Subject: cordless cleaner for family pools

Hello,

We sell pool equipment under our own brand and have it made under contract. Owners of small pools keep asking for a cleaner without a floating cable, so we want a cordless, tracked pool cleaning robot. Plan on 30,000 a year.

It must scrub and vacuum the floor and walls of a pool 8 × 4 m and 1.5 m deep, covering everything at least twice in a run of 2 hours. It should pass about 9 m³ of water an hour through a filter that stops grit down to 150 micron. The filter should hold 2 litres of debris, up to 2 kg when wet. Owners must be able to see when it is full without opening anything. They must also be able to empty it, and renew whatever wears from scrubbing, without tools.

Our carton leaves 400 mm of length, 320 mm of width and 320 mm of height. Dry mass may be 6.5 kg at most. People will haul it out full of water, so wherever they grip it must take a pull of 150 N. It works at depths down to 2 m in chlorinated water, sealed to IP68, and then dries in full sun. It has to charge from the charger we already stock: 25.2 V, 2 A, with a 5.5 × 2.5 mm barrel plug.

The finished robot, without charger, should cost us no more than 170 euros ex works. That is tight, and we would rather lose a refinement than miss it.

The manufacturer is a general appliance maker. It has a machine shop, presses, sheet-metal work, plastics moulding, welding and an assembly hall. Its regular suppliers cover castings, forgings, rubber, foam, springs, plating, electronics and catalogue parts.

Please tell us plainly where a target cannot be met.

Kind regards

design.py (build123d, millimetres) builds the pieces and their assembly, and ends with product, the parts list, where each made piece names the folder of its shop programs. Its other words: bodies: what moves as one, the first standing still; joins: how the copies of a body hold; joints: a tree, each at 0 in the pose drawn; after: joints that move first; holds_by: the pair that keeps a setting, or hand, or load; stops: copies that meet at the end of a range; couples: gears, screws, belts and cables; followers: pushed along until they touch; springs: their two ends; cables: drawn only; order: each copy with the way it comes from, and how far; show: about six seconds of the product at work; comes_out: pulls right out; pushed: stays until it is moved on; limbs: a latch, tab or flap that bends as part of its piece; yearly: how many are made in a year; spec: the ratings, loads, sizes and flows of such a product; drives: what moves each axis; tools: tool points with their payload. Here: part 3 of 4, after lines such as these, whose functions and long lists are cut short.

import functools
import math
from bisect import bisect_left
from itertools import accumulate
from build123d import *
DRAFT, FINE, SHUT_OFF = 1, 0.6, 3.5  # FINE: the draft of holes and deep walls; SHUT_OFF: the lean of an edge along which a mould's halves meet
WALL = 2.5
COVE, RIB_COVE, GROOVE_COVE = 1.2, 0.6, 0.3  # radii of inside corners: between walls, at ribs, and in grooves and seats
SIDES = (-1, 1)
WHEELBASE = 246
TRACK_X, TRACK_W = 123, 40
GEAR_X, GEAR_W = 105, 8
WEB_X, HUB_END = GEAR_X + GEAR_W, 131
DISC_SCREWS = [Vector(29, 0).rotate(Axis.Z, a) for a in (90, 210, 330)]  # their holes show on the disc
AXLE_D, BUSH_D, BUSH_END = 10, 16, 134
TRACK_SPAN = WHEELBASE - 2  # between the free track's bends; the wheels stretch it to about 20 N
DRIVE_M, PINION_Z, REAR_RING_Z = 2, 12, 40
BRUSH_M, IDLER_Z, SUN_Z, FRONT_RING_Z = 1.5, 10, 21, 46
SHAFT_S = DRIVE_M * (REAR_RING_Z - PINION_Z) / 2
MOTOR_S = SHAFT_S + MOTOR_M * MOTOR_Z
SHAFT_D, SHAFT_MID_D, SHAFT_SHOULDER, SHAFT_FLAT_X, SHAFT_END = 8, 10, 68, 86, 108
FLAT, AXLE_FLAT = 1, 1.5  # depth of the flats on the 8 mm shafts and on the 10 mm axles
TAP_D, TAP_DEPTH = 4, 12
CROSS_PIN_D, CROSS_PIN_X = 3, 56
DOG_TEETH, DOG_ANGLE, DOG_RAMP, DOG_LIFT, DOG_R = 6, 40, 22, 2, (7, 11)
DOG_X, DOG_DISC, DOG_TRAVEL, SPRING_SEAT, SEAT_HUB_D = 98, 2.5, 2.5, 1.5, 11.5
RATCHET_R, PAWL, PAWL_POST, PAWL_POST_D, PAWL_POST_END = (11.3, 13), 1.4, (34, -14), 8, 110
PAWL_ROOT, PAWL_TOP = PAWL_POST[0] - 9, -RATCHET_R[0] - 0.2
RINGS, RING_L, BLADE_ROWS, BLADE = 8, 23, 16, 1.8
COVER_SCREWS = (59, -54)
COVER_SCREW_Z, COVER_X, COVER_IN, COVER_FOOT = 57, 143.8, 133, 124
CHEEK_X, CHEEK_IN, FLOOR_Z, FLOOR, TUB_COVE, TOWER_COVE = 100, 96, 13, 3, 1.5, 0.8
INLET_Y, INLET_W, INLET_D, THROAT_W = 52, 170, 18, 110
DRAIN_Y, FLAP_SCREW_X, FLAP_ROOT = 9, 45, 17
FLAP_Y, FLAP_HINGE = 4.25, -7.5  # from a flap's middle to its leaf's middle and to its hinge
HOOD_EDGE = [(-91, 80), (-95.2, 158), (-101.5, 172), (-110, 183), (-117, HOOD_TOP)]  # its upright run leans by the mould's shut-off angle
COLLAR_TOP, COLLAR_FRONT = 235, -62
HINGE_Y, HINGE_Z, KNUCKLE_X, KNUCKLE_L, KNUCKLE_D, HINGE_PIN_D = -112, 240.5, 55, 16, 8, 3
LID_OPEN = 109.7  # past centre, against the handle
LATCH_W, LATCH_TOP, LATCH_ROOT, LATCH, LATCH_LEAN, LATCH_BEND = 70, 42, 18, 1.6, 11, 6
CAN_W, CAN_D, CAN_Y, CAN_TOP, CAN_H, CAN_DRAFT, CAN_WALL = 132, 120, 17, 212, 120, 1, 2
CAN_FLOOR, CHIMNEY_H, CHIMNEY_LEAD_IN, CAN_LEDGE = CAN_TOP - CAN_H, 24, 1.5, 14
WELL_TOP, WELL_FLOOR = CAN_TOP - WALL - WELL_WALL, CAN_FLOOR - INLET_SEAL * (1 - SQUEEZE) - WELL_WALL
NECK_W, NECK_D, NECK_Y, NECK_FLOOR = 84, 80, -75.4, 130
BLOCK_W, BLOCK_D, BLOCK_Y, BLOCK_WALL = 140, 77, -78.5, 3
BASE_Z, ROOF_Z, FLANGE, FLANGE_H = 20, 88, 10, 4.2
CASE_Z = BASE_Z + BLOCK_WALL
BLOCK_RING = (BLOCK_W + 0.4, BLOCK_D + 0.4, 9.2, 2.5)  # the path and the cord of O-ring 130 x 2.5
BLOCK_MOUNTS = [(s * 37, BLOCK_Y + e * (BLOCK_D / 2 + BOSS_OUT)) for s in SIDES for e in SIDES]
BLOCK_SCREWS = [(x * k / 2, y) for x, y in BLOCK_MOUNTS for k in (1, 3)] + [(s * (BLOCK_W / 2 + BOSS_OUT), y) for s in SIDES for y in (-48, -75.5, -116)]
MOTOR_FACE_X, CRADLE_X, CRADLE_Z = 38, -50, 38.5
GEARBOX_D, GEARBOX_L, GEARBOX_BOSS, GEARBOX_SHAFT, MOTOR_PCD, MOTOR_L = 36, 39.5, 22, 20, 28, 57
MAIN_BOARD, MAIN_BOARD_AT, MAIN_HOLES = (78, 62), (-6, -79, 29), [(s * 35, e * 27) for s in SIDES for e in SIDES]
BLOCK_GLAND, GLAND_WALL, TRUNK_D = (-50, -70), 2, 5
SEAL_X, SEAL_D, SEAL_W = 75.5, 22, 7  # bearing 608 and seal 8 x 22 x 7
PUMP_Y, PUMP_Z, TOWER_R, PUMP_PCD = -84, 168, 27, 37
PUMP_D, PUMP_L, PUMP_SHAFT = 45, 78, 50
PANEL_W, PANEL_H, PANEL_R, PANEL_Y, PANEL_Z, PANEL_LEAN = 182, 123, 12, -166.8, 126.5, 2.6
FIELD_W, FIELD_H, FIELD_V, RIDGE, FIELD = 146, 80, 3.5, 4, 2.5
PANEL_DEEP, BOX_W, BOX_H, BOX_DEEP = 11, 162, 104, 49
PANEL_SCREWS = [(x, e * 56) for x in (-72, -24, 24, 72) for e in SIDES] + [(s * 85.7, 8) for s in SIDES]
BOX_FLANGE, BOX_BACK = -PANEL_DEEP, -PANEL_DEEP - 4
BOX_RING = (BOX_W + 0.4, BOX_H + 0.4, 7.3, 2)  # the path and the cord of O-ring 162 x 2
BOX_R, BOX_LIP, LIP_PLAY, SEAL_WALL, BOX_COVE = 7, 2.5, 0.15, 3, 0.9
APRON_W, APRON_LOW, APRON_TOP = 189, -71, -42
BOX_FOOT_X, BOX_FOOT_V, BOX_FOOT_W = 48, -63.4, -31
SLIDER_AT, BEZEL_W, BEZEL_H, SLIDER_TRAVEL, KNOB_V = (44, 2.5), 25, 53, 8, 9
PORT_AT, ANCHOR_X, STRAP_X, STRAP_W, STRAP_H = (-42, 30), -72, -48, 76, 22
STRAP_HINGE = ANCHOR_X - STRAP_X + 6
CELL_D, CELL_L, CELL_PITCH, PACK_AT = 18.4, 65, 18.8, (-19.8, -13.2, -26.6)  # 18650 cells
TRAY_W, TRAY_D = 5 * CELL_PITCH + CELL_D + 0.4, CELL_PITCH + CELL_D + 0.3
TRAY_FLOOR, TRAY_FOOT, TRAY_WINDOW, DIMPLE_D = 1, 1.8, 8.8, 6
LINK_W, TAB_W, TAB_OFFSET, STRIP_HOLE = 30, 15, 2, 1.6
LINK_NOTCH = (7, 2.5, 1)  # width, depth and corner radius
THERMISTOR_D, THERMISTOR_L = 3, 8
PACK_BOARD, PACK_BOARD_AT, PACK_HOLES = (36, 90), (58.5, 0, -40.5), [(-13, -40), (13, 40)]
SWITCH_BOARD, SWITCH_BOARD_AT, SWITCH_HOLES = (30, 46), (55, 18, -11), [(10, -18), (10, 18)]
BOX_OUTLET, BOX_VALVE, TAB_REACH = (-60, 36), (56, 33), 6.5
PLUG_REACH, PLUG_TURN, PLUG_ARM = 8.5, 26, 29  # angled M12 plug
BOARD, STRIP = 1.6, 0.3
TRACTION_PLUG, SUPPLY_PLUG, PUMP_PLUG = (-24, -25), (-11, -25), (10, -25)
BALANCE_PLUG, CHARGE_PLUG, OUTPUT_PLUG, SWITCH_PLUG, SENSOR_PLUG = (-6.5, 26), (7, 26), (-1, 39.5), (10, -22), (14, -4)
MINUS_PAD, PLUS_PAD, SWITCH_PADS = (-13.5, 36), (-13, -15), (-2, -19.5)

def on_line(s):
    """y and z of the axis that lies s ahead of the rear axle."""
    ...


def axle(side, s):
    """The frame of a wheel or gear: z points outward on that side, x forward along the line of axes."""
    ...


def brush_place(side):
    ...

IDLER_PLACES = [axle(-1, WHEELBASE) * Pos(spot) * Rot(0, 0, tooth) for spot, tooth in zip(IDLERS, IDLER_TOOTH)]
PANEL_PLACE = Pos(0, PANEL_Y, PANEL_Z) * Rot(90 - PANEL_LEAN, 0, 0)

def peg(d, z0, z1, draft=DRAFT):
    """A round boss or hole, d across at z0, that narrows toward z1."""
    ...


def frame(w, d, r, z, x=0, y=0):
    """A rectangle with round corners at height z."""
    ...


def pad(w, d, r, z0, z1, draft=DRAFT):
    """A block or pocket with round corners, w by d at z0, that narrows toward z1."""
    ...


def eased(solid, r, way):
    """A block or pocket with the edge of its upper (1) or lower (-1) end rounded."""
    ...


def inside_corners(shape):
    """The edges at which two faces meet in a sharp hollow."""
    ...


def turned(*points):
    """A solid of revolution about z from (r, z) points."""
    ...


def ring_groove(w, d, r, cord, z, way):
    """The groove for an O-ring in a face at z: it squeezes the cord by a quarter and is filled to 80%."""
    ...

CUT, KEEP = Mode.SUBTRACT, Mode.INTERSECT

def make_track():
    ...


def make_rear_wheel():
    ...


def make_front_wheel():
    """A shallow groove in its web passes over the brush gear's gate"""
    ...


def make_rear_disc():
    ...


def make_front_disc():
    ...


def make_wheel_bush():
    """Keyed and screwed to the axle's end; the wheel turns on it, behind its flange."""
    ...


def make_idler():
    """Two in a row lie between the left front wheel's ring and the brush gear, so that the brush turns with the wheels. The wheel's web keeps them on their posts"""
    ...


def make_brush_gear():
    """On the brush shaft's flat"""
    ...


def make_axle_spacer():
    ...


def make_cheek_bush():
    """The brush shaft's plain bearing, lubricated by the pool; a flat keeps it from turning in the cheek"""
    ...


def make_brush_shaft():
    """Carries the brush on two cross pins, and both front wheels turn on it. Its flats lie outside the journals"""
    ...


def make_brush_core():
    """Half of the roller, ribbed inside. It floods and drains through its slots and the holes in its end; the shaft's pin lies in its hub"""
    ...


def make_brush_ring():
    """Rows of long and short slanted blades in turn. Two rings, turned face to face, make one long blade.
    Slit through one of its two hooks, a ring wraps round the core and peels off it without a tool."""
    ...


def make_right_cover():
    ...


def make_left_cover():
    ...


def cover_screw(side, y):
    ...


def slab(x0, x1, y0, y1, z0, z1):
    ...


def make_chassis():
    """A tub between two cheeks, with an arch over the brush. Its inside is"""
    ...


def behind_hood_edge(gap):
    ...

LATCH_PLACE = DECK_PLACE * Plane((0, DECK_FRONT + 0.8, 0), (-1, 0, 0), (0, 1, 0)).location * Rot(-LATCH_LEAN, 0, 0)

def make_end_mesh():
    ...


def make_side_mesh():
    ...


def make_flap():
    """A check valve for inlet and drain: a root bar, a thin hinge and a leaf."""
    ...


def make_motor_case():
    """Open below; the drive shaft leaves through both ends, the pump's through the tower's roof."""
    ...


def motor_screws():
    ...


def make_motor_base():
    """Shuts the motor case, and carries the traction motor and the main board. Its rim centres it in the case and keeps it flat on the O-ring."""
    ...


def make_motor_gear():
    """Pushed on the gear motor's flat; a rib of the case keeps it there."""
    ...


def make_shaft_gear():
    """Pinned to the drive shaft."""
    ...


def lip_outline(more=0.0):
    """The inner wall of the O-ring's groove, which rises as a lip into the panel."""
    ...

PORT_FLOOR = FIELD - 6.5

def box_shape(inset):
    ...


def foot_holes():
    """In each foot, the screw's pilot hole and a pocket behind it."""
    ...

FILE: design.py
@functools.cache
def make_battery_case():
    """A flanged box on two feet."""
    back, middle, high = BOX_BACK, (APRON_TOP + APRON_LOW) / 2, APRON_TOP - APRON_LOW
    with BuildPart() as case:
        with Locations((0, middle)):
            add(pad(APRON_W + 0.35, high + 0.35, 2, back, -0.4, 0.55))
        add(eased(pad(PANEL_W + 0.9, PANEL_H + 0.9, PANEL_R + 0.6, 0, BOX_FLANGE, 0.6), GROOVE_COVE, -1), mode=CUT)
        add(pad(PANEL_W + 1, PANEL_H + 1, PANEL_R, BOX_FLANGE, back, FINE))
        add(eased(pad(APRON_W - 5.6, 8.4, 1, back, -2.9).moved(Pos(0, APRON_LOW + 6.7)).cut(pad(PANEL_W + 5.6, PANEL_H + 5.6, PANEL_R + 3, 0, back - 1)).solid(), RIB_COVE, 1), mode=CUT)
        add(box_shape(0))
        fillet(inside_corners(case).filter_by_position(Axis.Z, back - 0.1, back + 0.1), BOX_COVE)
        with Locations(*[(s * BOX_FOOT_X, BOX_FOOT_V + 6.4) for s in SIDES]):
            add(pad(7.4, 13, 1, back + 1, BOX_FOOT_W - 3.6, FINE))
        fillet(inside_corners(case).filter_by(lambda e: e.center().Z < back + 0.1 and abs(abs(e.center().X) - BOX_FOOT_X) < 5), BOX_COVE)
        add(pad(*lip_outline(), BOX_FLANGE, BOX_FLANGE + BOX_LIP, 4))
        add([box_shape(WALL), pad(BOX_W - 2 * WALL, BOX_H - 2 * WALL, BOX_R - WALL, BOX_FLANGE, 0, 0), ring_groove(*BOX_RING, BOX_FLANGE, -1)], mode=CUT)
        add(foot_holes(), mode=CUT)
        with Locations(*PANEL_SCREWS):
            add(peg(3.3, BOX_FLANGE, back, FINE), mode=CUT)
        for point, d in ((BOX_OUTLET, 16.2), (BOX_VALVE, 12.2)):
            add(peg(d, -BOX_DEEP, -BOX_DEEP + WALL, 0).moved(Pos(*point)), mode=CUT)
        with Locations(*[(PACK_BOARD_AT[0] + x, PACK_BOARD_AT[1] + y) for x, y in PACK_HOLES]):
            add(peg(6, -BOX_DEEP + 2, PACK_BOARD_AT[2]))
            add(peg(2.4, PACK_BOARD_AT[2], -BOX_DEEP + 1.5, FINE), mode=CUT)
        with Locations((PACK_AT[0] + 15, PACK_AT[1] + CELL_L / 2 + 3)):  # ribs that hold the pack
            add(pad(40, 2, 0, -BOX_DEEP + 2, -BOX_DEEP + 18))
        with Locations(*[(PACK_AT[0] + s * 2 * CELL_PITCH, PACK_AT[1] - CELL_L / 2 - TRAY_FOOT - 1.5) for s in SIDES]):
            add(pad(1.8, 3, 0, -BOX_DEEP + 2, -BOX_DEEP + 18, FINE))
        with Locations((PACK_AT[0] + 3 * CELL_PITCH + 2.5, PACK_AT[1])):
            add(pad(2, CELL_L, 0, -BOX_DEEP + 2, -BOX_DEEP + 18))
        fillet(inside_corners(case).filter_by_position(Axis.Z, -BOX_DEEP, -BOX_DEEP + WALL + 0.1), RIB_COVE)
    return case.part


def hood_ring(z, inset, more):
    return frame(APRON_W + 2 * (more - inset), PANEL_H + 45.2 + 2 * (more - inset), PANEL_R + 3 - inset, z, 0, -20)


def under_hood():
    """All that lies under the hood's lower edges, which rise toward the front behind the cheeks"""
    return slab(-150, 150, -150, 0, -130, 30).moved(Pos(0, APRON_TOP + 0.6) * Rot(SHUT_OFF, 0, 0))


@functools.cache
def make_hood():
    """Covers the battery between the rear panel and the body."""
    back = BOX_BACK
    to_panel = PANEL_PLACE.inverse()
    with BuildPart() as hood:
        add(Solid.make_loft([hood_ring(-0.6, 1, 0), hood_ring(-1.8, 0, 0), hood_ring(-80, 0, 0.8)], ruled=True))
        add(Solid.make_loft([hood_ring(0, 2.1, 0), hood_ring(-81, 2.1, 0.8)], ruled=True), mode=CUT)
        for x, y in PANEL_SCREWS:  # tabs under the battery case's upper screws
            if y > 0:
                out = (0, 2.2) if abs(x) < 80 else (math.copysign(2.2, x), 0)
                add(pad(9 + abs(out[0]), 9.5 + out[1] / 2, 1, back, back - 2, 0).moved(Pos(x + out[0], y + out[1])))
                add(peg(3.4, back + 1, back - 3, 0).moved(Pos(x, y)), mode=CUT)
        add(under_hood(), mode=CUT)
        add(slab(-NECK_W / 2, NECK_W / 2, NECK_Y - NECK_D / 2 - 1, 0, 170, 220).moved(to_panel), mode=CUT)  # room for the well
        add((behind_hood_edge(0) + slab(-150, 150, -260, HOOD_EDGE[-1][0], 180, 220)).moved(to_panel), mode=KEEP)
    return hood.part


def cell_places():
    return [((k - 2.5) * CELL_PITCH, e * CELL_PITCH / 2) for k in range(6) for e in SIDES]


def make_cell_holder():
    """A tray on each end of the twelve cells. Its floor insulates the strips from the cans' rims, with a window over each terminal and holes for the leads"""
    with BuildPart() as holder:
        add(pad(TRAY_W + 2.6, TRAY_D + 2.3, 10.4, 6, -TRAY_FLOOR, 0.6))
        add(pad(TRAY_W, TRAY_D, 9.3, 6, 0), mode=CUT)
        with GridLocations(0, TRAY_D - 1, 1, 2):
            add(pad(5 * CELL_PITCH, 1.4, 0, -TRAY_FLOOR, -TRAY_FOOT, 0))
        with GridLocations(CELL_PITCH, 0, 5, 1):
            add([pad(2.4, 5, 0, 0, 6).moved(Pos(0, e * 16.5)) for e in SIDES])
            add(peg(5, 0, -TRAY_FLOOR, 0), mode=CUT)
        with GridLocations(5 * CELL_PITCH + 2 * TAB_REACH, 0, 2, 1):
            add(peg(3.5, 0, -TRAY_FLOOR, 0), mode=CUT)
        with Locations(*cell_places()):
            add(peg(TRAY_WINDOW, 0, -TRAY_FLOOR, 0), mode=CUT)
    return holder.part


LINK_DIMPLES = [(s * CELL_PITCH / 2, e * CELL_PITCH / 2) for s in SIDES for e in SIDES]
TAB_DIMPLES = [(-TAB_OFFSET, e * CELL_PITCH / 2) for e in SIDES]


def cell_strip(wide, dimples, lead_x, notch=None):
    """Lies outside a tray; its dimples reach through the windows, which locate it, and are spot-welded from outside."""
    r = DIMPLE_D / 2
    dimple = lambda z: turned((0, z), (r + TRAY_FLOOR, z), (r, z + TRAY_FLOOR), (0, z + TRAY_FLOOR))
    with BuildPart() as strip:
        with BuildSketch() as outline:
            RectangleRounded(wide, LINK_W, 3)
            if notch:
                width, depth, corner = notch
                with GridLocations(wide, 0, 2, 1):
                    Rectangle(2 * depth, width, mode=CUT)
                fillet(outline.vertices().filter_by_position(Axis.Y, -width, width), corner)
            with Locations((lead_x, 0)):
                Circle(STRIP_HOLE / 2, mode=CUT)
        extrude(amount=STRIP)
        with Locations(*dimples):
            add(dimple(STRIP))
            add(dimple(0), mode=CUT)
    return strip.part


def make_cell_link():
    """Joins two pairs of cells. Its ends are notched, so that the minus lead bears on the tray's hole and never on its edge"""
    return cell_strip(LINK_W, LINK_DIMPLES, 0, LINK_NOTCH)


def make_cell_tab():
    """Joins the pair at each end of the pack, and takes its lead"""
    return cell_strip(TAB_W, TAB_DIMPLES, TAB_REACH - TAB_OFFSET)


# ---------------------------------------------------------------- bought parts


def pan_screw(d, length, head, high, point):
    with BuildPart() as screw:
        with BuildSketch(Plane.XZ):
            Polygon((0, -length), (d / 2 - point / 2, -length), (d / 2, point - length), (d / 2, 0), (head / 2, 0), (head / 2, 0.55 * high), (0.3 * head, high), (0, high), align=None)
        revolve(axis=Axis.Z)
        with Locations((0, 0, high)):
            Box(0.5 * head, 0.12 * head, high, mode=CUT)
            Box(0.12 * head, 0.5 * head, high, mode=CUT)
    return screw.part


def make_tapping_screw(d, length):
    return pan_screw(d, length, 1.9 * d, 0.83 * d, 0.8 * d)


def make_machine_screw(d, length):
    return pan_screw(d, length, *{3: (5.6, 2.4), 4: (8, 3.1)}[d], 0.12 * d)


def make_ring(bore, outside, wide):
    with BuildPart() as ring:
        with BuildSketch():
            Circle(outside / 2)
            if bore:
                Circle(bore / 2, mode=CUT)
        extrude(amount=wide)
    return ring.part


def make_o_ring(bore, cord):
    with BuildPart() as ring:
        Torus((bore + cord) / 2, cord / 2)
    return ring.part


def make_laid_o_ring(w, d, r, cord):
    """An O-ring as it lies in its groove."""
    path = frame(w, d, r, 0)
    with BuildPart() as ring:
        with BuildSketch(Plane(path @ 0, z_dir=path % 0)):
            Circle(cord / 2)
        sweep(path=path)
    return ring.part


def make_cell():
    """Flat top: the cap lies level with the can's rim."""
    with BuildPart() as cell:
        add(peg(CELL_D, 0, CELL_L, 0))
        chamfer(cell.edges().filter_by(GeomType.CIRCLE), 0.4)
        add(turned((4, CELL_L), (4.5, CELL_L - 1), (6.5, CELL_L - 1), (6.5, CELL_L)), mode=CUT)
    return cell.part


def make_thermistor():
    with BuildPart() as bead:
        Cylinder(THERMISTOR_D / 2, THERMISTOR_L)
        fillet(bead.edges().filter_by(GeomType.CIRCLE), 0.6)
    return bead.part


def make_relief_valve():
    """With its sealing ring. The pool's pressure shuts it; it lets a failing cell's gas out, away from the user."""
    with BuildPart() as valve:
        add(turned((0, -1), (4, -1), (4, -6), (5.5, -6), (6, -5.5), (6, 0), (8, 0), (8, 6), (7, 7), (0, 7)))
        with Locations((0, 0, 4)):
            add(make_nut(17, 12, 3))
    return valve.part


def make_shaft_seal():
    """The dry side lies on z = 0; the sprung lip faces the water."""
    r, h, w = SHAFT_D / 2, (SEAL_D - SHAFT_D) / 2, SEAL_W
    ring = [(0.93, 0), (1, 0.1), (1, 0.9), (0.93, 1), (0.76, 1), (0.72, 0.95), (0.72, 0.28)]
    lip = [(0.3, 0.28), (0.25, 0.42), (0.3, 0.56), (0.3, 0.76), (0.36, 0.8), (0.36, 0.88), (0.3, 0.95), (0.23, 0.95), (0, 0.72), (0.205, 0.28), (0.22, 0)]
    with BuildPart() as seal:
        with BuildSketch(Plane.XZ):
            Polygon(*[(r + a * h, b * w) for a, b in ring], *[(r + a * w, b * w) for a, b in lip], align=None)
        revolve(axis=Axis.Z)
    return seal.part


def make_gearbox():
    with BuildPart() as box:
        add(peg(GEARBOX_D, 0, -GEARBOX_L, 0))
        chamfer(box.edges().filter_by(GeomType.CIRCLE), 0.4)
        add(peg(GEARBOX_BOSS, 0, 2.5, 0))
        with PolarLocations(MOTOR_PCD / 2, 4, 45):
            Cylinder(1.5, 14, mode=CUT)
        Cylinder(SHAFT_D / 2 + 0.1, 14, mode=CUT)
    return box.part


def motor_can(d, start, length):
    """A can with its rear bearing and two terminals."""
    end = start - length
    with BuildPart() as can:
        add(peg(d, start, end, 0))
        fillet(can.edges().group_by(Axis.Z)[0], 1)
        add(peg(0.32 * d, end, end - 2, 0))
        with Locations(*[(s * 0.33 * d, 0, end - 2.5) for s in SIDES]):
            Box(0.5, 3.2, 7)
    return can.part


def make_traction_motor():
    return motor_can(GEARBOX_D - 0.2, -GEARBOX_L, MOTOR_L)


def flat_shaft(start, end, flat):
    with BuildPart() as shaft:
        add(peg(SHAFT_D, start, end, 0))
        chamfer(shaft.edges().group_by(Axis.Z)[-1], 0.4)
        add(slab(SHAFT_D / 2 - FLAT, 9, -9, 9, end - flat, end), mode=CUT)
    return shaft.part


def make_gearbox_shaft():
    return flat_shaft(-7, GEARBOX_SHAFT, 15)


def make_pump_motor():
    with BuildPart() as motor:
        add([motor_can(PUMP_D, 0, PUMP_L), peg(17, 0, 2.5, 0)])
        with PolarLocations(PUMP_PCD / 2, 2):
            Cylinder(2, 16, mode=CUT)
        Cylinder(SHAFT_D / 2 + 0.05, 2 * PUMP_L - 10, mode=CUT)
        add(peg(29, -14, 18 - PUMP_L, 0), mode=CUT)
    return motor.part


def make_pump_shaft():
    with BuildPart() as shaft:
        add([flat_shaft(5 - PUMP_L, PUMP_SHAFT, 17), peg(28, -15, 19 - PUMP_L, 0)])
        add(peg(3, PUMP_SHAFT, PUMP_SHAFT - 8, 0), mode=CUT)
    return shaft.part


def make_nut(flats, bore, high):
    """Hangs from z = 0."""
    with BuildPart() as nut:
        with BuildSketch():
            RegularPolygon(flats / 2, 6, major_radius=False)
            Circle(bore / 2, mode=CUT)
        extrude(amount=-high)
    return nut.part


def make_gland():
    """With its sealing ring."""
    with BuildPart() as gland:
        add(turned((3.9, -7), (5.3, -7), (6, -6.3), (6, 0), (7.5, 0), (7.2, 14.7), (6.4, 18.5), (4.7, 21), (TRUNK_D / 2 + 0.1, 21), (TRUNK_D / 2 + 0.1, 5), (3.9, 5)))
        with Locations((0, 0, 5), (0, 0, 10), (0, 0, 13.4)):
            add(make_nut(15.1, 12, 4))
    return gland.part


def make_socket():
    """With its sealing ring."""
    with BuildPart() as socket:
        add([peg(12, 0, -14, 0) & slab(-9, 9, -5.5, 5.5, -20, 0), peg(15.6, 0, 2, 0)])
        add(turned((1.2, 2), (3.15, 2), (3.15, -8), (1.2, -8)), mode=CUT)
        with Locations((0, 0, -16), (0, -4, -16)):
            Box(2.2, 0.4, 4.5)
    return socket.part


def make_outlet():
    """The battery's M12 panel socket, with its sealing ring; its four contacts are bridged in pairs."""
    with BuildPart() as outlet:
        add(turned((0, -15), (8, -15), (8, 0), (10, 0), (10, 3.6), (9.6, 4), (6, 4), (6, -5), (4.2, -5), (4.2, 3.5), (0, 3.5)))
        with GridLocations(0, 3.9, 1, 2):
            add(pad(5.3, 1.4, 0, -15, -19, 0))
    return outlet.part


def make_plug():
    """The cable leaves along +x."""
    with BuildPart() as plug:
        add(turned((4.35, 0.4), (5, 0.4), (5, 14.1), (9.5, 14.1), (9.5, PLUG_TURN + 7), (7, PLUG_TURN + 9.5), (0, PLUG_TURN + 9.5), (0, 9), (4.35, 9)))
        with Locations(Pos(0, 0, PLUG_TURN) * Rot(0, 90, 0)):
            add(peg(17.4, 0, PLUG_ARM, 0))
            add(peg(TRUNK_D + 0.2, PLUG_ARM, PLUG_ARM - 12, 0), mode=CUT)
    return plug.part


def make_plug_ring():
    with BuildPart() as ring:
        add(turned((5.1, 0), (5.6, 0), (6, 0.4), (6, PLUG_REACH), (10, PLUG_REACH), (10, 14), (5.1, 14)))
    return ring.part


# ---------------------------------------------------------------- places

DOWN = Rot(180, 0, 0)
PUMP_PLACE = Pos(0, PUMP_Y, 0)
PACK_PLACE = PANEL_PLACE * Pos(*PACK_AT) * Rot(-90, 0, 0)  # z runs up the cells
SLIDER_PLACE = PANEL_PLACE * Pos(SLIDER_AT[0], SLIDER_AT[1] + KNOB_V, FIELD - 1.5)
BLOCK_GLAND_PLACE = Pos(*BLOCK_GLAND, ROOF_Z)
OUTLET_PLACE = PANEL_PLACE * Pos(*BOX_OUTLET, -BOX_DEEP) * DOWN
PLUG_PLACE = OUTLET_PLACE * Pos(0, 0, 4 - PLUG_REACH) * Rot(0, 0, -90)
VALVE_PLACE = PANEL_PLACE * Pos(*BOX_VALVE, -BOX_DEEP) * DOWN
VALLEY = CELL_PITCH / 2 - math.sqrt(((CELL_D + THERMISTOR_D) / 2) ** 2 - (CELL_PITCH / 2) ** 2)  # from the pack's middle to a bead that touches two cells
SOCKET_PLACE = PANEL_PLACE * Pos(*PORT_AT, PORT_FLOOR)
MOTOR_PLACE = axle(1, MOTOR_S) * Pos(0, 0, MOTOR_FACE_X)
CHIMNEY_TOP = CAN_FLOOR + CHIMNEY_H
INLET_FLAP_PLACE = Pos(0, INLET_Y - FLAP_Y, CHIMNEY_TOP)
DRAIN_FLAP_PLACE = Pos(0, DRAIN_Y - FLAP_Y, WELL_FLOOR) * Rot(0, 180, 0)
STRAP_PLACE = PANEL_PLACE * Pos(STRAP_X, PORT_AT[1], RIDGE)


def at(place, *point):
    return [round(v, 3) for v in (place * Pos(*point)).position]


def way(place, *direction):
    return [round(v, 5) for v in (place * Pos(*direction)).position - place.position]


def copies(name, *numbers):
    return [f"{name}-{n}" for n in (numbers if len(numbers) > 1 else range(1, numbers[0] + 1))]


def made(name, material, finish, **more):
    return {name: {"folder": name.lower().replace(" ", "_"), "material": material, "finish": finish, **more}}


def thread(male, d, pitch, start, end):
    return {"male": male, "d": d, "pitch": pitch, "from": list(start), "to": list(end)}


def put(names, direction=None, travel=60, **more):
    step = {"put": [names] if isinstance(names, str) else names, **more}
    return {**step, "from": list(direction), "travel": travel} if direction else step


def hinge(name, point, axis=(1, 0, 0), on="frame", **more):
    return {"name": name, "type": "hinge", "on": on, "moves": name, "at": list(point), "axis": list(axis), **more}


def lead(d, colour, place, *corners):
    """A wire that runs straight between its corners, and bends to 3.3 diameters at each."""
    points = [(place * Pos(*corner)).position for corner in corners]
    runs = [(b - a).normalized() for a, b in zip(points, points[1:])]
    through = [(points[0], runs[0])]
    for point, a, b in zip(points[1:], runs, runs[1:]):
        back = 3.3 * d * math.tan(math.radians(a.get_angle(b)) / 2)
        through += [(point - a * back, a), (point + b * back, b)]
    through.append((points[-1], runs[-1]))
    return {"d": d, "finish": f"{colour} plastic", "through": [["frame", [round(v, 2) for v in p], [round(v, 4) for v in t]] for p, t in through]}


def limb(name, of, place, box, root, axis, angle):
    return {"name": name, "of": of, "box": box, "at": at(place, *root), "axis": way(place, *axis), "range": [0, angle]}


UP, UNDER, LEFT, RIGHT, AHEAD = (0, 0, 1), (0, 0, -1), (-1, 0, 0), (1, 0, 0), (0, 1, 0)
OUT, IN = way(PANEL_PLACE, 0, 0, 1), way(PANEL_PLACE, 0, 0, -1)
PANEL_UP, PANEL_DOWN = way(PANEL_PLACE, 0, 1, 0), way(PANEL_PLACE, 0, -1, 0)
BLACK, DARK, GREY, LIGHT, PURPLE, YELLOW, WHITE = (f"{c} plastic" for c in ("#141414", "#2e2c27", "#6d7676", "#bfc4c8", "#4f4756", "#f2e81e", "#f0f0ec"))
GEAR_MOTOR = "planetary gear motor 36 mm, 24 V, 110 rpm, 1.5 N m"
PUMP_MOTOR = "DC motor 45 x 78, 21.6 V, 29 W, 2800 rpm, 0.1 N m at 1.8 A, two ball bearings, stainless shaft"
GLAND = "IP68 nylon dome gland with sealing ring and lock nut, M12 x 1.5, for 3.5 to 7 mm cable"
OUTLET = "circular connector M12 A, 4 pins, panel, front mount, 4 A, stainless, IP68"
PLUG = "circular cable plug M12 A, 4 pins, angled, 4 A, stainless ring, IP68"
SOCKET = "sealed DC barrel socket, panel 5.5 x 2.5, M12, 30 V 5 A, IP68"
VALVE = "screw-in pressure relief valve for battery cases with sealing ring and lock nut, M12 x 1.5, opens at 0.3 bar, IP68"
A4 = {"material": "stainless steel 316", "finish": "stainless steel"}
LOCKED = "with locking patch"


def disc_screws(end, n):
    first = 6 * (end == "Front") + 3 * n - 2
    return copies("Disc screw", first, first + 1, first + 2)

def side_steps(side, n):
    """Gears, wheels, track and cover of one side; n is 1 on the left and 2 on the right."""
    out = (side, 0, 0)
    drive = ["Drive pinion-1"] if side < 0 else ["Spring seat-1", "Clutch spring-1", "Clutch dog-1", "Backstop-1", "Backstop screw-1", "Clutch pinion-1"]
    brush = ["Brush gear-1", "Idler-2", "Idler-1"] if side < 0 else ["Axle spacer-1"]
    singles = [*drive, f"Shaft washer-{n}", f"Shaft screw-{n}", *brush]
    wheels = [{"group": f"{end.lower()} wheel {n}", "steps": [put(f"{end} wheel-{n}"), put(f"{end} disc-{n}", out), put(disc_screws(end, n), (-side, 0, 0))]} for end in ("Rear", "Front")]
    pairs = [f"@rear wheel {n}", f"@front wheel {n}", [f"Wheel bush-{n}", f"Wheel bush-{n + 2}"], [f"Rear axle screw-{n}", f"Front axle screw-{n}"]]
    return [*wheels, *(put(p, out) for p in singles + pairs), put(f"Track-{n}", in_place="wound"),  # stretched over the discs
            put("Left cover-1" if side < 0 else "Right cover-1", out), put(copies("Cover screw", 2 * n - 1, 2 * n), out)]


def drop(board, plug, z, dx=0.0, dy=0.0):
    """A wire's last two corners: over its pin at height z, and on the pin."""
    x, y = board[0] + plug[0] + dx, board[1] + plug[1] + dy
    return (x, y, z), (x, y, board[2] + BOARD + 0.5)


def block_leads():
    """From the gland to the main board, and from there to both motors. The loops under the roof let the base lie 130 mm off the case while it is plugged."""
    here, leads = Pos(0, 0, 0), []
    for e, colour in zip(SIDES, ("red", "black")):
        x, y, z = BLOCK_GLAND[0] + 1.1 * e, BLOCK_GLAND[1], 76 + 1.1 * e
        loop = [(x, -106, z), (-35.5, -106, z), (-35.5, -50, z), (-22, -50, z), (-22, -88, z)]
        leads.append(lead(2, colour, here, (x, y, ROOF_Z + 4), (x, y, z), *loop, *drop(MAIN_BOARD_AT, SUPPLY_PLUG, z, 1.98 * e)))
        x, y, z = at(MOTOR_PLACE, 0.33 * (GEARBOX_D - 0.2) * e, 0, -GEARBOX_L - MOTOR_L - 4)
        over, pin = drop(MAIN_BOARD_AT, TRACTION_PLUG, 69 + 2 * e, e)
        leads.append(lead(1.4, colour, here, (x, y, z + 1), (x, y, over[2]), (x, over[1], over[2]), over, pin))
        x, z = 0.33 * PUMP_D * e, 78 - 1.2 * e
        over, pin = drop(MAIN_BOARD_AT, PUMP_PLUG, z, 1.25 * e)
        leads.append(lead(1.6, colour, here, (x, PUMP_Y, PUMP_Z - PUMP_L - 5), (x, PUMP_Y, z), (x, -47, z), (35, -47, z), (35, over[1], z), over, pin))
    return leads


def battery_leads():
    """From cells, thermistors, both sockets and the switch board to the pack board. The loops let the panel lie 120 mm off the case while it is plugged."""
    x, y, z = PACK_AT
    reach, strip = 2.5 * CELL_PITCH + TAB_REACH, CELL_L / 2 + TRAY_FLOOR
    over, pin = drop(PACK_BOARD_AT, MINUS_PAD, z)
    leads = [lead(2, "black", PANEL_PLACE, (x - reach, y - strip, z), (x - reach, over[1], z), over, pin)]
    over, pin = drop(PACK_BOARD_AT, PLUS_PAD, z)
    leads.append(lead(2, "red", PANEL_PLACE, (x + reach, y - strip, z), (x + reach, over[1] - 12, z), over, pin))
    for k in range(5):
        over, pin = drop(PACK_BOARD_AT, BALANCE_PLUG, z, 0, 2 * (2 - k))
        link, run = x + (k - 2) * CELL_PITCH, 24 + 1.5 * (4 - k)
        leads.append(lead(0.9, "white", PANEL_PLACE, (link, y - strip if k % 2 else y + strip + STRIP, z), (link, run, z), (38, run, z), over, pin))
    for k in range(4):
        bead, level = x + SIDES[k // 2] * CELL_PITCH + 0.4 * SIDES[k % 2], z + 3.6 - 0.7 * k
        over, pin = drop(PACK_BOARD_AT, SENSOR_PLUG, level, 0, 1.5 * (k - 1.5))
        up = [(bead, y + THERMISTOR_L / 2, z + VALLEY), (bead, y + 10, z + VALLEY), (bead, y + 26, z + 1.6), (bead, 23, z + 1.6)]
        leads.append(lead(0.6, "black", PANEL_PLACE, *up, (bead + 8, 23, level), (44, 23, level), (over[0], 14, level), over, pin))
    for e, colour in zip(SIDES, ("black", "red")):
        level = -17 + 0.9 * e
        over, pin = drop(PACK_BOARD_AT, CHARGE_PLUG, level, 0, 1.25 * e)
        start = (PORT_AT[0] + 0.5, PORT_AT[1] - 2 + 2 * e, PORT_FLOOR - 17)
        loop = [(-20, 25, level), (25, 25, level), (25, 35.5, level), (0, 35.5, level), (0, 46, level), (40, 46, level)]
        leads.append(lead(1.5, colour, PANEL_PLACE, start, *loop, over, pin))
        x, y = BOX_OUTLET[0], BOX_OUTLET[1] + 1.95 * e
        over, pin = drop(PACK_BOARD_AT, OUTPUT_PLUG, -22 + 1.3 * e, 1.98 * e)
        leads.append(lead(2, colour, PANEL_PLACE, (x, y, 17.5 - BOX_DEEP), (x, y, -24.5), (-20, 43 + 1.2 * e, -24.5), over, pin))
    for k, colour in enumerate(("red", "green", "white", "black")):
        x, y = SWITCH_BOARD_AT[0] + SWITCH_PADS[0] + 3.6 * (k - 1.5), SWITCH_BOARD_AT[1] + SWITCH_PADS[1]
        loop = [(x, y, -15), (x, -45, -15), (x, -45, -21.5), (x, 11, -21.5), (x, 11, -28)]
        leads.append(lead(0.9, colour, PANEL_PLACE, (x, y, SWITCH_BOARD_AT[2]), *loop, *drop(PACK_BOARD_AT, SWITCH_PLUG, -28, 0, 2 * (k - 1.5))))
    return leads


def trunk():
    """The jacketed cable from the battery's plug to the motor block's gland; its loop gives the slack to draw the plug."""
    x, y = BLOCK_GLAND
    top = at(PLUG_PLACE, PLUG_ARM + 18, 0, PLUG_TURN)
    return lead(TRUNK_D, "black", Pos(0, 0, 0), at(PLUG_PLACE, PLUG_ARM - 8, 0, PLUG_TURN), top, (x, y + 11.5, top[2]), (x, y, ROOF_Z + 37), (x, y, ROOF_Z + 4))


product = {
    "name": "Cordless tracked pool cleaner",
    "yearly": 30000,
    "pieces": {
        **made("Chassis", "PP-GF30", BLACK),
        **made("Track", "TPU", "black rubber"),
        **made("Rear wheel", "PP-GF30", BLACK),
        **made("Front wheel", "PP-GF30", BLACK),
        **made("Rear disc", "PP", DARK),
        **made("Front disc", "PP", DARK),
        **made("Wheel bush", "acetal (POM)", BLACK),
        **made("Drive pinion", "acetal (POM)", WHITE),
        **made("Clutch pinion", "acetal (POM)", WHITE),
        **made("Clutch dog", "acetal (POM)", WHITE),
        **made("Spring seat", "acetal (POM)", WHITE),
        **made("Clutch spring", "stainless steel 316", "stainless steel"),
        **made("Backstop", "acetal (POM)", WHITE),
        **made("Cheek bush", "acetal (POM)", BLACK),
        **made("Idler", "acetal (POM)", WHITE),
        **made("Brush gear", "acetal (POM)", WHITE),
        **made("Axle spacer", "acetal (POM)", WHITE),
        **made("Brush shaft", "stainless steel 316", "stainless steel", threads=[thread(False, TAP_D, 0.7, (0, 0, s * HUB_END), (0, 0, s * (HUB_END - TAP_DEPTH))) for s in SIDES]),
        **made("Brush core", "PP-GF30", BLACK),
        **made("Brush ring", "TPE", "#8d9599 plastic"),
        **made("Left cover", "ASA", LIGHT),
        **made("Right cover", "ASA", LIGHT),
        **made("Body", "ASA", PURPLE),
        **made("Hood", "ASA", PURPLE),
        **made("Handle", "ASA", GREY),
        **made("Collar", "ASA", GREY),
        **made("Lid", "PC", "clear"),
        **made("Latch", "PC", "clear"),
        **made("Front plate", "PC", WHITE),
        **made("Cowl", "ASA", YELLOW),
        **made("Outlet tube", "ASA", YELLOW),
        **made("Impeller", "PP-GF30", BLACK),
        **made("Canister", "PP", "#2c3140 plastic"),
        **made("End mesh", "fabric", "#9aa0a8 fabric"),
        **made("Side mesh", "fabric", "#9aa0a8 fabric"),
        **made("Canister seal", "foam", "#141414 foam"),
        **made("Inlet seal", "foam", "#141414 foam"),
        **made("Filter well", "PP", BLACK),
        **made("Well roof", "PP", BLACK),
        **made("Canister cover", "PC", "clear"),
        **made("Flap", "TPE", "black rubber"),
        **made("Inlet channel", "PP", BLACK),
        **made("Float", "foam", "#3a3d42 foam"),
        **made("Nose float", "foam", "#3a3d42 foam"),
        **made("Left float", "foam", "#3a3d42 foam"),
        **made("Right float", "foam", "#3a3d42 foam"),
        **made("Motor case", "PP-GF30", BLACK),
        **made("Motor base", "PP-GF30", BLACK),
        **made("Motor gear", "PA6", WHITE),
        **made("Shaft gear", "acetal (POM)", WHITE),
        **made("Drive shaft", "stainless steel 316", "stainless steel", threads=[thread(False, TAP_D, 0.7, (0, 0, s * SHAFT_END), (0, 0, s * (SHAFT_END - TAP_DEPTH))) for s in SIDES]),
        **made("Main board", "FR4", "green"),
        **made("Pack board", "FR4", "green"),
        **made("Switch board", "FR4", "green"),
        **made("Rear panel", "ASA", LIGHT),
        **made("Battery case", "ASA", LIGHT),
        **made("Slider bezel", "ASA", YELLOW),
        **made("Slider", "ASA", YELLOW),
        **made("Slider pad", "foam", "#141414 foam"),
        **made("Light pipe", "PC", "#30343a plastic"),
        **made("Port cover", "TPE", "black rubber"),
        **made("Cell holder", "PC-ABS V0", BLACK),
        **made("Cell link", "steel DC01", "nickel"),  # links and tabs are of strip that is bought plated
        **made("Cell tab", "steel DC01", "nickel"),
        "Gearbox": {"bought": GEAR_MOTOR, "material": "steel and zinc", "finish": "steel", "grams": 181.7,
                    "threads": [thread(False, 3, 0.5, at(Rot(0, 0, a), MOTOR_PCD / 2, 0, 0), at(Rot(0, 0, a), MOTOR_PCD / 2, 0, -7)) for a in range(45, 360, 90)]},
        "Traction motor": {"bought": GEAR_MOTOR, "material": "zinc steel", "finish": "grey zinc steel", "grams": 215},
        "Gearbox shaft": {"bought": GEAR_MOTOR, "material": "steel C45", "finish": "steel", "grams": 11},
        "Pump motor": {"bought": PUMP_MOTOR, "material": "zinc steel", "finish": "grey zinc steel", "grams": 370,
                       "threads": [thread(False, 4, 0.7, (s * PUMP_PCD / 2, 0, 0), (s * PUMP_PCD / 2, 0, -8)) for s in SIDES]},
        "Pump rotor": {"bought": PUMP_MOTOR, **A4, "grams": 160, "threads": [thread(False, 3, 0.5, (0, 0, PUMP_SHAFT), (0, 0, PUMP_SHAFT - 8))]},
        "Cell": {"bought": "lithium-ion cell 18650, 3.6 V 3.2 Ah, flat top", "material": "steel", "finish": "#2f7fc1 paint", "grams": 48},
        "Shaft seal": {"bought": "rotary shaft seal 8 x 22 x 7, type A, FKM, stainless spring", "material": "rubber FKM", "finish": "black rubber", "grams": 5.1},
        "Drive bearing inner": {"bought": "BEARING 608"},
        "Drive bearing outer": {"bought": "BEARING 608"},
        "Gland": {"bought": GLAND, "material": "pa6", "finish": "light grey", "grams": 3.9, "threads": [thread(True, 12, 1.5, (0, 0, 0), (0, 0, -7))]},
        "Gland nut": {"bought": GLAND, "material": "pa6", "finish": "light grey", "grams": 1, "threads": [thread(False, 12, 1.5, (0, 0, 0), (0, 0, -5))]},
        "Battery socket": {"bought": OUTLET, **A4, "grams": 20, "threads": [thread(True, 16, 1.5, (0, 0, -15), (0, 0, 0)), thread(False, 12, 1, (0, 0, -5), (0, 0, 4))]},
        "Battery socket nut": {"bought": OUTLET, **A4, "grams": 2.8, "threads": [thread(False, 16, 1.5, (0, 0, 0), (0, 0, -3))]},
        "Plug": {"bought": PLUG, "material": "pa66", "finish": "black plastic", "grams": 9.3},
        "Plug ring": {"bought": PLUG, **A4, "grams": 13, "threads": [thread(True, 12, 1, (0, 0, 0), (0, 0, PLUG_REACH))]},
        "Charging socket": {"bought": SOCKET, "material": "pa6, glass-filled", "finish": "black plastic", "grams": 2.6, "threads": [thread(True, 12, 1, (0, 0, -14), (0, 0, 0))]},
        "Socket nut": {"bought": SOCKET, "material": "brass, nickel-plated", "finish": "nickel", "grams": 2.1, "threads": [thread(False, 12, 1, (0, 0, 0), (0, 0, -4.3))]},
        "Relief valve": {"bought": VALVE, "material": "pa6", "finish": "black plastic", "grams": 2, "threads": [thread(True, 12, 1.5, (0, 0, 0), (0, 0, -6))]},
        "Valve nut": {"bought": VALVE, "material": "pa6", "finish": "black plastic", "grams": 0.3, "threads": [thread(False, 12, 1.5, (0, 0, 0), (0, 0, -3))]},
        "Thermistor": {"bought": "NTC thermistor 10k, epoxy bead on two leads", "material": "epoxy", "finish": "black plastic", "grams": 0.2},
        "Magnet": {"bought": "MAGNET 6x3"},
        "Motor gasket": {"bought": "O-ring 130 x 2.5, EPDM 70", "material": "rubber EPDM", "finish": "black rubber", "grams": 2.4},
        "Battery gasket": {"bought": "O-ring 162 x 2, EPDM 70", "material": "rubber EPDM", "finish": "black rubber", "grams": 1.9},
        "Screw O-ring": {"bought": "ORING 4x1", "material": "rubber EPDM"},
        "Cross pin": {"bought": "grooved pin ISO 8740, 3 x 16", **A4, "grams": 0.9},
        "Hinge pin": {"bought": "grooved pin ISO 8740, 3 x 24", **A4, "grams": 1.3},
        "Shaft washer": {"bought": "large washer ISO 7093 M4, 12 x 1", **A4, "grams": 0.8},
        **{name: {"bought": f"ISO7045 M4x10 {LOCKED}", **A4} for name in ("Shaft screw", "Pump screw")},
        **{name: {"bought": f"ISO7045 M3x8 {LOCKED}", **A4} for name in ("Gearbox screw", "Impeller screw")},
        **{name: {"bought": "TAPPING 3.9x19", **A4} for name in ("Post screw", "Mount screw")},
        "Rear axle screw": {"bought": "TAPPING 3.5x19", **A4, "finish": "blackened steel"},
        "Front axle screw": {"bought": f"ISO7045 M4x10 {LOCKED}", **A4, "finish": "blackened steel"},
        **{name: {"bought": "TAPPING 3.5x13", **A4} for name in ("Block screw", "Battery screw", "Well screw", "Disc screw")},
        **{name: {"bought": "TAPPING 2.9x13", **A4} for name in ("Cover screw", "Panel screw", "Collar screw")},
        **{name: {"bought": "TAPPING 2.9x9.5", **A4} for name in ("Inlet screw", "Flap screw", "Backstop screw")},
        "Board screw": {"bought": "TAPPING 2.9x8"},
    },
    "bodies": {
        "frame": ["Chassis-1"],
        "traction": ["Gearbox shaft-1", "Motor gear-1"],
        "drive shaft": ["Drive shaft-1", "Shaft gear-1", "Cross pin-1", "Drive pinion-1", "Spring seat-1", "Clutch spring-1", *copies("Drive bearing inner", 2), *copies("Shaft washer", 2), *copies("Shaft screw", 2)],
        "dog": ["Clutch dog-1"],
        "clutch": ["Clutch pinion-1"],
        **{f"{side} {end.lower()} wheel": [f"{end} wheel-{n}", f"{end} disc-{n}", *disc_screws(end, n)] for n, side in ((1, "left"), (2, "right")) for end in ("Rear", "Front")},
        "ring idler": ["Idler-1"],
        "brush idler": ["Idler-2"],
        "brush": ["Brush shaft-1", "Brush gear-1", "Axle spacer-1", *copies("Brush core", 2), *copies("Brush ring", RINGS), *copies("Cross pin", 2, 3), *copies("Wheel bush", 3, 4), *copies("Front axle screw", 2)],
        "pump": ["Pump rotor-1", "Impeller-1", "Impeller screw-1"],
        "lid": ["Lid-1", "Latch-1", "Front plate-1"],
        "canister": ["Canister-1", *copies("End mesh", 2), *copies("Side mesh", 2), "Canister seal-1", "Canister cover-1", "Flap-1", *copies("Flap screw", 2)],
        "slider": ["Slider-1", "Magnet-1", "Slider pad-1"],
    },
    "joins": [
        *[[f"Brush ring-{n + 1}", f"Brush core-{1 + n // 4}", "press"] for n in range(RINGS)],
        *[[f"Drive bearing outer-{n}", "Motor case-1", "press"] for n in (1, 2)],
        *[[f"Cross pin-{n}", "Brush shaft-1", "press"] for n in (2, 3)],
        *[[f"Shaft seal-{n}", "Motor case-1", "press"] for n in (1, 2, 3)],
        ["Motor gear-1", "Gearbox shaft-1", "press"],
        ["Cross pin-1", "Shaft gear-1", "press"],
        ["Well roof-1", "Filter well-1", "weld"],
        ["Inlet seal-1", "Inlet channel-1", "press"],
        ["Float-1", "Motor case-1", "press"],
        ["Cowl-1", "Collar-1", "snap"],
        *[[f"Hinge pin-{n}", "Collar-1", "press"] for n in (1, 2)],
        ["Latch-1", "Lid-1", "weld"],
        ["Front plate-1", "Latch-1", "weld"],
        *[[f"{mesh} mesh-{n}", "Canister-1", "overmould"] for mesh in ("End", "Side") for n in (1, 2)],
        ["Canister seal-1", "Canister cover-1", "glue"],
        ["Canister seal-1", "Canister-1", "press"],
        ["Slider bezel-1", "Rear panel-1", "weld"],
        ["Light pipe-1", "Rear panel-1", "glue"],
        ["Port cover-1", "Rear panel-1", "press"],
        ["Magnet-1", "Slider-1", "glue"],
        ["Slider pad-1", "Slider-1", "press"],
        *[[f"Thermistor-{n}", f"Cell-{4 * n - 1}", "glue"] for n in (1, 2)],
        *[[f"Cell link-{n}", f"Cell-{2 * n - 1 + k}", "weld"] for n in range(1, 6) for k in range(4)],
        *[[f"Cell tab-{n}", f"Cell-{10 * (n - 1) + k}", "weld"] for n in (1, 2) for k in (1, 2)],
    ],
    "joints": [
        hinge("traction", (MOTOR_FACE_X, *on_line(MOTOR_S))),
        hinge("drive shaft", (0, *on_line(SHAFT_S))),
        {"name": "dog", "type": "slide", "on": "drive shaft", "moves": "dog", "at": [DOG_X, *on_line(SHAFT_S)], "axis": LEFT, "range": [0, DOG_TRAVEL]},
        hinge("clutch", (GEAR_X, *on_line(SHAFT_S))),
        *[hinge(f"{name} {end} wheel", (side * TRACK_X, *on_line(s))) for name, side in zip(("left", "right"), SIDES) for end, s in (("rear", 0), ("front", WHEELBASE))],
        *[hinge(f"{name} idler", at(place, 0, 0, GEAR_X)) for name, place in zip(("ring", "brush"), IDLER_PLACES)],
        hinge("brush", (0, *on_line(WHEELBASE))),
        hinge("pump", (0, PUMP_Y, PUMP_Z), UP),
        hinge("lid", (0, HINGE_Y, HINGE_Z), range=[0, LID_OPEN], after={"catch": LATCH_BEND}, holds_by="hand"),
        {"name": "canister", "type": "slide", "on": "frame", "moves": "canister", "at": [0, CAN_Y, CAN_TOP], "axis": UP, "range": [0, 130], "comes_out": True, "holds_by": "hand", "after": {"lid": LID_OPEN}},
        {"name": "slider", "type": "slide", "on": "frame", "moves": "slider", "at": at(SLIDER_PLACE, 0, 0, 0), "axis": PANEL_DOWN, "range": [0, SLIDER_TRAVEL], "holds_by": ["Slider pad-1", "Rear panel-1"]},
    ],
    "stops": [
        {"joint": "dog", "at": 0, "between": ["Clutch dog-1", "Clutch pinion-1"]},
        {"joint": "dog", "at": DOG_TRAVEL, "between": ["Clutch dog-1", "Spring seat-1"]},
        {"joint": "lid", "at": 0, "between": ["Lid-1", "Handle-1"]},
        {"joint": "lid", "at": LID_OPEN, "between": ["Lid-1", "Handle-1"]},
        {"joint": "slider", "at": 0, "between": ["Slider-1", "Slider bezel-1"]},
        {"joint": "slider", "at": SLIDER_TRAVEL, "between": ["Slider-1", "Slider bezel-1"]},
    ],
    "springs": [{"copy": "Clutch spring-1", "from": ["drive shaft", [SHAFT_FLAT_X + SPRING_SEAT, *on_line(SHAFT_S)]], "to": ["dog", [DOG_X - DOG_DISC, *on_line(SHAFT_S)]]}],
    "limbs": [
        limb("backstop", "Backstop-1", axle(1, SHAFT_S), [[-2, -20, CHEEK_X], [PAWL_ROOT, -5, GEAR_X]], (PAWL_ROOT, PAWL_TOP - PAWL / 2, CHEEK_X + 2), UP, 4),
        limb("catch", "Latch-1", LATCH_PLACE, [[-LATCH_W, -12, -4], [LATCH_W, LATCH_ROOT - 1, 10]], (0, LATCH_ROOT - 1, 1.5), LEFT, LATCH_BEND),
        *[limb(f"{name} flap", f"Flap-{n}", place, [[-70, FLAP_HINGE, -1], [70, 20, 3]], (0, FLAP_HINGE, 1), RIGHT, angle)
          for n, name, place, angle in ((1, "inlet", INLET_FLAP_PLACE, 60), (2, "drain", DRAIN_FLAP_PLACE, 45))],
        limb("port tab", "Port cover-1", STRAP_PLACE, [[STRAP_HINGE, -15, -8], [STRAP_W, 15, 6]], (STRAP_HINGE, 0, 1.8), (0, -1, 0), 90),
    ],
    "couples": [
        {"follows": "drive shaft", "drive": "traction", "ratio": -1, "between": ["Shaft gear-1", "Motor gear-1"]},
        {"follows": "left rear wheel", "drive": "drive shaft", "ratio": PINION_Z / REAR_RING_Z, "between": ["Rear wheel-1", "Drive pinion-1"]},
        {"follows": "right rear wheel", "drive": "clutch", "ratio": PINION_Z / REAR_RING_Z, "between": ["Rear wheel-2", "Clutch pinion-1"]},
        *[{"follows": f"{side} front wheel", "drive": f"{side} rear wheel", "between": [f"Front wheel-{n}", f"Rear wheel-{n}"], "belt": f"Track-{n}"} for n, side in ((1, "left"), (2, "right"))],
        {"follows": "ring idler", "drive": "left front wheel", "ratio": FRONT_RING_Z / IDLER_Z, "between": ["Idler-1", "Front wheel-1"]},
        {"follows": "brush idler", "drive": "ring idler", "ratio": -1, "between": ["Idler-2", "Idler-1"]},
        {"follows": "brush", "drive": "brush idler", "ratio": -IDLER_Z / SUN_Z, "between": ["Brush gear-1", "Idler-2"]},
    ],
    "followers": [
        {"joint": "clutch", "between": ["Clutch pinion-1", "Clutch dog-1"], "pushed": True},
        {"joint": "backstop", "between": ["backstop", "Clutch pinion-1"], "toward": -1},
    ],
    "drives": [
        {"joint": "traction", "by": ["Gearbox-1", "Gearbox shaft-1"], "rated": 0.85, "peak": 1.5, "speed": 520},  # rated by the gearbox's side load of 60 N, peak by the current limit
        {"joint": "pump", "by": ["Pump motor-1", "Pump rotor-1"], "rated": 0.1, "peak": 0.16, "speed": 16800},
    ],
    "tools": [{"on": "Canister-1", "at": [0, CAN_Y, CAN_TOP - CAN_H / 2], "payload_kg": 2}],
    # Rails: CELLS, 21.6 V (25.2 V full) 6.4 Ah from the 6S2P pack, by its two leads to the pack board; five more leads watch and balance the cells.
    #   CHARGE, 25.2 V 2 A from the socket to the pack board's switch in the plus line. 3.3 V, 10 mA, from a regulator on the pack board and one on the main board.
    #   MOTORS, 21.6 V 2.4 A, 3.9 A at most (fused at 5 A), from the pack board's switch through the M12 plug, two pins a pole, and the jacketed cable to the main board.
    # Traction motor, 0.6 A, limited to 1 A: H-bridge and shunt on the main board, one pair of wires. Pump motor, 1.8 A, held under 2.9 A: transistor and shunt there, one pair.
    # Sensors: tilt, supply voltage and both motors' currents on the main board; a stalled track or brush shows in the traction's, and the controller backs off.
    #   Two thermistors between the cells, one pair each to the pack board. The slider's micropower Hall switch and the lamp are on the switch board, on four wires.
    # The pack board cuts the motors' rail when the slider is up, the charger is in, or a cell is low or hot. Its controller has a regulator of its own,
    #   wakes the cell monitor for the slider or the charger, and puts it to sleep again: off, the pack gives under 0.1 mA.
    # Each wire that ends at a board's socket has its crimped JST plug, and no two in one housing are alike; the plugs are not drawn
    "cables": [trunk(), *block_leads(), *battery_leads()],
    "order": [
        {"group": "motor base", "steps": [
            put("Motor base-1"), put("Main board-1", UP), put(copies("Board screw", 4), UP),
            put(["Gearbox-1", "Traction motor-1", "Gearbox shaft-1"], path=[[-22, 0, 0], [0, 0, 70]]), put(copies("Gearbox screw", 4), RIGHT), put("Motor gear-1", RIGHT)]},
        {"group": "motor block", "steps": [
            put("Motor case-1"), put("Gland-1", UP), put("Gland nut-1", UNDER, 80), put(["Pump motor-1", "Pump rotor-1"], UNDER, 200), put(copies("Screw O-ring", 2), UP), put(copies("Pump screw", 2), UP),
            put("Shaft seal-3", UP), put("Shaft gear-1", UNDER, 70), put("Drive shaft-1", RIGHT, 220), put("Cross pin-1", way(axle(1, 0), 0, -1, 0)),
            # the base closes straight on its O-ring; the shaft, still without its bearings, then slides its gear into mesh
            put("Motor gasket-1", UNDER), put("@motor base", UNDER, 80, aside={name: [GEAR_W + 0.5, 0, 0] for name in ("Drive shaft-1", "Shaft gear-1", "Cross pin-1")}),
            put(copies("Block screw", len(BLOCK_SCREWS)), UNDER),
            *[step for n, out in ((1, LEFT), (2, RIGHT)) for step in (put([f"Drive bearing inner-{n}", f"Drive bearing outer-{n}"], out), put(f"Shaft seal-{n}", out))],
            put("Float-1", UP, 140), put("Impeller-1", UP), put("Impeller screw-1", UP)]},
        {"group": "pack", "steps": [
            put("Cell holder-1"), put(copies("Cell", 12), PANEL_UP, 80), put(copies("Thermistor", 2), PANEL_UP), put("Cell holder-2", PANEL_UP),
            put(copies("Cell link", 1, 3, 5), PANEL_UP), put([*copies("Cell tab", 2), *copies("Cell link", 2, 4)], PANEL_DOWN)]},
        {"group": "slider", "steps": [put("Slider-1"), put("Magnet-1", IN), put("Slider pad-1", IN)]},
        {"group": "panel", "steps": [
            put("Rear panel-1"), put("@slider", OUT), put("Slider bezel-1", OUT), put("Light pipe-1", IN), put("Switch board-1", IN), put(copies("Board screw", 7, 8), IN),
            put("Charging socket-1", OUT), put("Socket nut-1", IN), put("Port cover-1", OUT)]},
        {"group": "battery", "steps": [
            put("Battery case-1"), put("Battery socket-1", IN), put("Battery socket nut-1", OUT), put("Relief valve-1", IN), put("Valve nut-1", OUT),
            put("Pack board-1", OUT), put(copies("Board screw", 5, 6), OUT), put("@pack", OUT), put("Battery gasket-1", OUT),
            put("@panel", OUT), put("Hood-1", IN, 100), put(copies("Panel screw", len(PANEL_SCREWS)), IN, 90)]},
        {"group": "shell", "steps": [put("Body-1"), put("Collar-1", UP), put(copies("Collar screw", 2), UNDER, 120), put("Cowl-1", UP)]},
        {"group": "lid", "steps": [put("Lid-1"), put("Latch-1", way(LATCH_PLACE, 0, 0, 1)), put("Front plate-1", way(LATCH_PLACE, 0, 0, 1))]},
        {"group": "cover", "steps": [put("Canister cover-1"), put("Canister seal-1", UNDER)]},
        {"group": "filter", "steps": [
            put([*copies("End mesh", 2), *copies("Side mesh", 2)]), put("Canister-1", UNDER, 130),  # moulded over them
            put("Flap-1", UP, 110), put(copies("Flap screw", 2), UP, 110), put("@cover", UP)]},
        {"group": "well", "steps": [put("Filter well-1"), put("Flap-2", UNDER), put(copies("Flap screw", 3, 4), UNDER), put("Outlet tube-1", UP, 80), put("Well roof-1", UP)]},
        put("Chassis-1"), put("Inlet channel-1", UP, 140), put(copies("Inlet screw", 2), UP, 130),
        put("@motor block", UP, 150), put(copies("Mount screw", 4), UNDER),
        put("@battery", path=[[0, -60, 4], [0, -60, 60]]), put(copies("Battery screw", 2), PANEL_DOWN, 70),
        put(["Plug-1", "Plug ring-1"], path=[way(PANEL_PLACE, 0, 0, -12), [0, 0, 90]]),
        put(["Left float-1", "Right float-1"], UP, 150),
        put("@well", UP, 150), put(copies("Well screw", 4), UP, 130), put("Inlet seal-1", UP, 130), put("Nose float-1", UP, 110),
        put("Brush core-1", UNDER, 110), put("Brush core-2", UNDER, 110), put("Brush shaft-1", RIGHT, 280), put("Cheek bush-1", LEFT), put("Cheek bush-2", RIGHT),
        put(copies("Cross pin", 2, 3), way(brush_place(1), 1, 0, 0)), *[put(name, in_place="wound") for name in copies("Brush ring", RINGS)],
        *side_steps(-1, 1), *side_steps(1, 2),
        put("@shell", UP, 160), put("Handle-1", UP, 130), put(copies("Post screw", 4), UP, 120), put("@filter", UP, 150),
        put("@lid", path=[[0, 4, 0], [0, 12, 30], [0, 150, 40]]), *[put(f"Hinge pin-{n}", path=[[-24.2 * s, 0, 0], [0, -70, 0]]) for n, s in enumerate(SIDES, 1)],
    ],
    "show": [
        {"move": {"slider": SLIDER_TRAVEL, "inlet flap": 60}, "seconds": 0.4},
        {"move": {"traction": 900, "pump": 2700}, "seconds": 1.8, "steady": True},
        {"move": {"traction": 875, "dog": DOG_LIFT, "pump": 2850}, "seconds": 0.1, "steady": True},
        {"move": {"traction": 360, "pump": 4350}, "seconds": 1, "steady": True},
        {"move": {"dog": 0, "pump": 4500}, "seconds": 0.1, "steady": True},
        {"move": {"traction": 660, "pump": 5400}, "seconds": 0.6, "steady": True},
        {"move": {"slider": 0, "inlet flap": 0, "catch": LATCH_BEND}, "seconds": 0.4},
        {"move": {"lid": LID_OPEN}, "seconds": 1},
        {"move": {"canister": 110}, "seconds": 1},
    ],
    "spec": {"size": [290, 360, 290], "grams": 6000, "volts": 21.6, "watts": 50, "ip": 68, "run_hours": 2,
             "loads": [{"on": "Handle-1", "newtons": 150, "way": UP, "at": [0, -144, 274]}],  # lifted out of the pool, full of water
             "flows": [{"of": "water", "bar": 0.05, "in": [0, INLET_Y, FLOOR_Z + 1], "out": [6, PUMP_Y, COLLAR_TOP + 12], "open": {"inlet flap": 60}, "bore": 7}]},  # but for the mesh, the guard vanes leave the narrowest gaps
}

if __name__ == "__main__":
    track, bush, ring, core, flap, seal = make_track(), make_wheel_bush(), make_brush_ring(), make_brush_core(), make_flap(), make_shaft_seal()
    rear_wheel, front_wheel, rear_disc, front_disc = make_rear_wheel(), make_front_wheel(), make_rear_disc(), make_front_disc()
    end_mesh, side_mesh, holder, link, tab, cell = make_end_mesh(), make_side_mesh(), make_cell_holder(), make_cell_link(), make_cell_tab(), make_cell()
    m3, m4, idler = make_machine_screw(3, 8), make_machine_screw(4, 10), make_idler()
    axle_screw, long_screw, case_screw = make_tapping_screw(3.5, 19), make_tapping_screw(3.9, 19), make_tapping_screw(3.5, 13)
    small_screw, short_screw, board_screw = (make_tapping_screw(2.9, length) for length in (13, 9.5, 8))
    washer, hinge_pin = make_ring(4.3, 12, 1), make_ring(0, HINGE_PIN_D, 24)
    drive_rings = make_ring(8, 12.5, 7), make_ring(13, 22, 7)
    cross_pin, cheek_bush, thermistor = make_ring(0, CROSS_PIN_D, 16), make_cheek_bush(), make_thermistor()
    pack_end = CELL_L / 2 + TRAY_FLOOR + STRIP
    assembly = Compound(children=[
        Pos(0, 0, 0) * make_chassis(),  # Chassis-1
        *[axle(1, (WHEELBASE - TRACK_SPAN) / 2) * Pos(0, 0, s * TRACK_X) * track for s in SIDES],  # Track
        *[axle(s, 0) * rear_wheel for s in SIDES],  # Rear wheel
        *[axle(s, WHEELBASE) * front_wheel for s in SIDES],  # Front wheel
        *[axle(s, 0) * rear_disc for s in SIDES],  # Rear disc
        *[axle(s, WHEELBASE) * front_disc for s in SIDES],  # Front disc
        *[axle(s, along) * Pos(spot) * Pos(0, 0, HUB_END - WALL) * DOWN * case_screw for along in (0, WHEELBASE) for s in SIDES for spot in DISC_SCREWS],  # Disc screw
        *[place * bush for place in (*(axle(s, 0) for s in SIDES), *(brush_place(s) for s in SIDES))],  # Wheel bush
        *[axle(s, 0) * Pos(0, 0, BUSH_END) * axle_screw for s in SIDES],  # Rear axle screw
        *[axle(s, WHEELBASE) * Pos(0, 0, BUSH_END) * m4 for s in SIDES],  # Front axle screw
        axle(-1, 0) * make_left_cover(),  # Left cover-1
        axle(1, 0) * make_right_cover(),  # Right cover-1
        *[cover_screw(s, y) * Pos(0, 0, COVER_FOOT + WALL) * small_screw for s in SIDES for y in COVER_SCREWS],  # Cover screw
        brush_place(1) * make_brush_shaft(),  # Brush shaft-1
        *[brush_place(s) * core for s in SIDES],  # Brush core
        *[brush_place(1) * Pos(0, 0, (k - (RINGS - 1) / 2) * RING_L) * Rot(180 * (k % 2), 0, 0) * ring for k in range(RINGS)],  # Brush ring
        *[axle(s, WHEELBASE) * cheek_bush for s in SIDES],  # Cheek bush
        brush_place(-1) * make_brush_gear(),  # Brush gear-1
        brush_place(1) * make_axle_spacer(),  # Axle spacer-1
        *[place * idler for place in IDLER_PLACES],  # Idler
        Pos(0, 0, 0) * make_motor_case(),  # Motor case-1
        Pos(0, 0, 0) * make_motor_base(),  # Motor base-1
        Pos(0, BLOCK_Y, CASE_Z + 0.375 * BLOCK_RING[3]) * make_laid_o_ring(*BLOCK_RING),  # Motor gasket-1
        *[Pos(x, y, BASE_Z) * DOWN * case_screw for x, y in BLOCK_SCREWS],  # Block screw
        *[Pos(x, y, BASE_Z - FLOOR) * DOWN * long_screw for x, y in BLOCK_MOUNTS],  # Mount screw
        MOTOR_PLACE * make_gearbox(),  # Gearbox-1
        MOTOR_PLACE * make_traction_motor(),  # Traction motor-1
        MOTOR_PLACE * make_gearbox_shaft(),  # Gearbox shaft-1
        *[place * m3 for place in motor_screws()],  # Gearbox screw
        axle(1, MOTOR_S) * make_motor_gear(),  # Motor gear-1
        axle(1, SHAFT_S) * make_shaft_gear(),  # Shaft gear-1
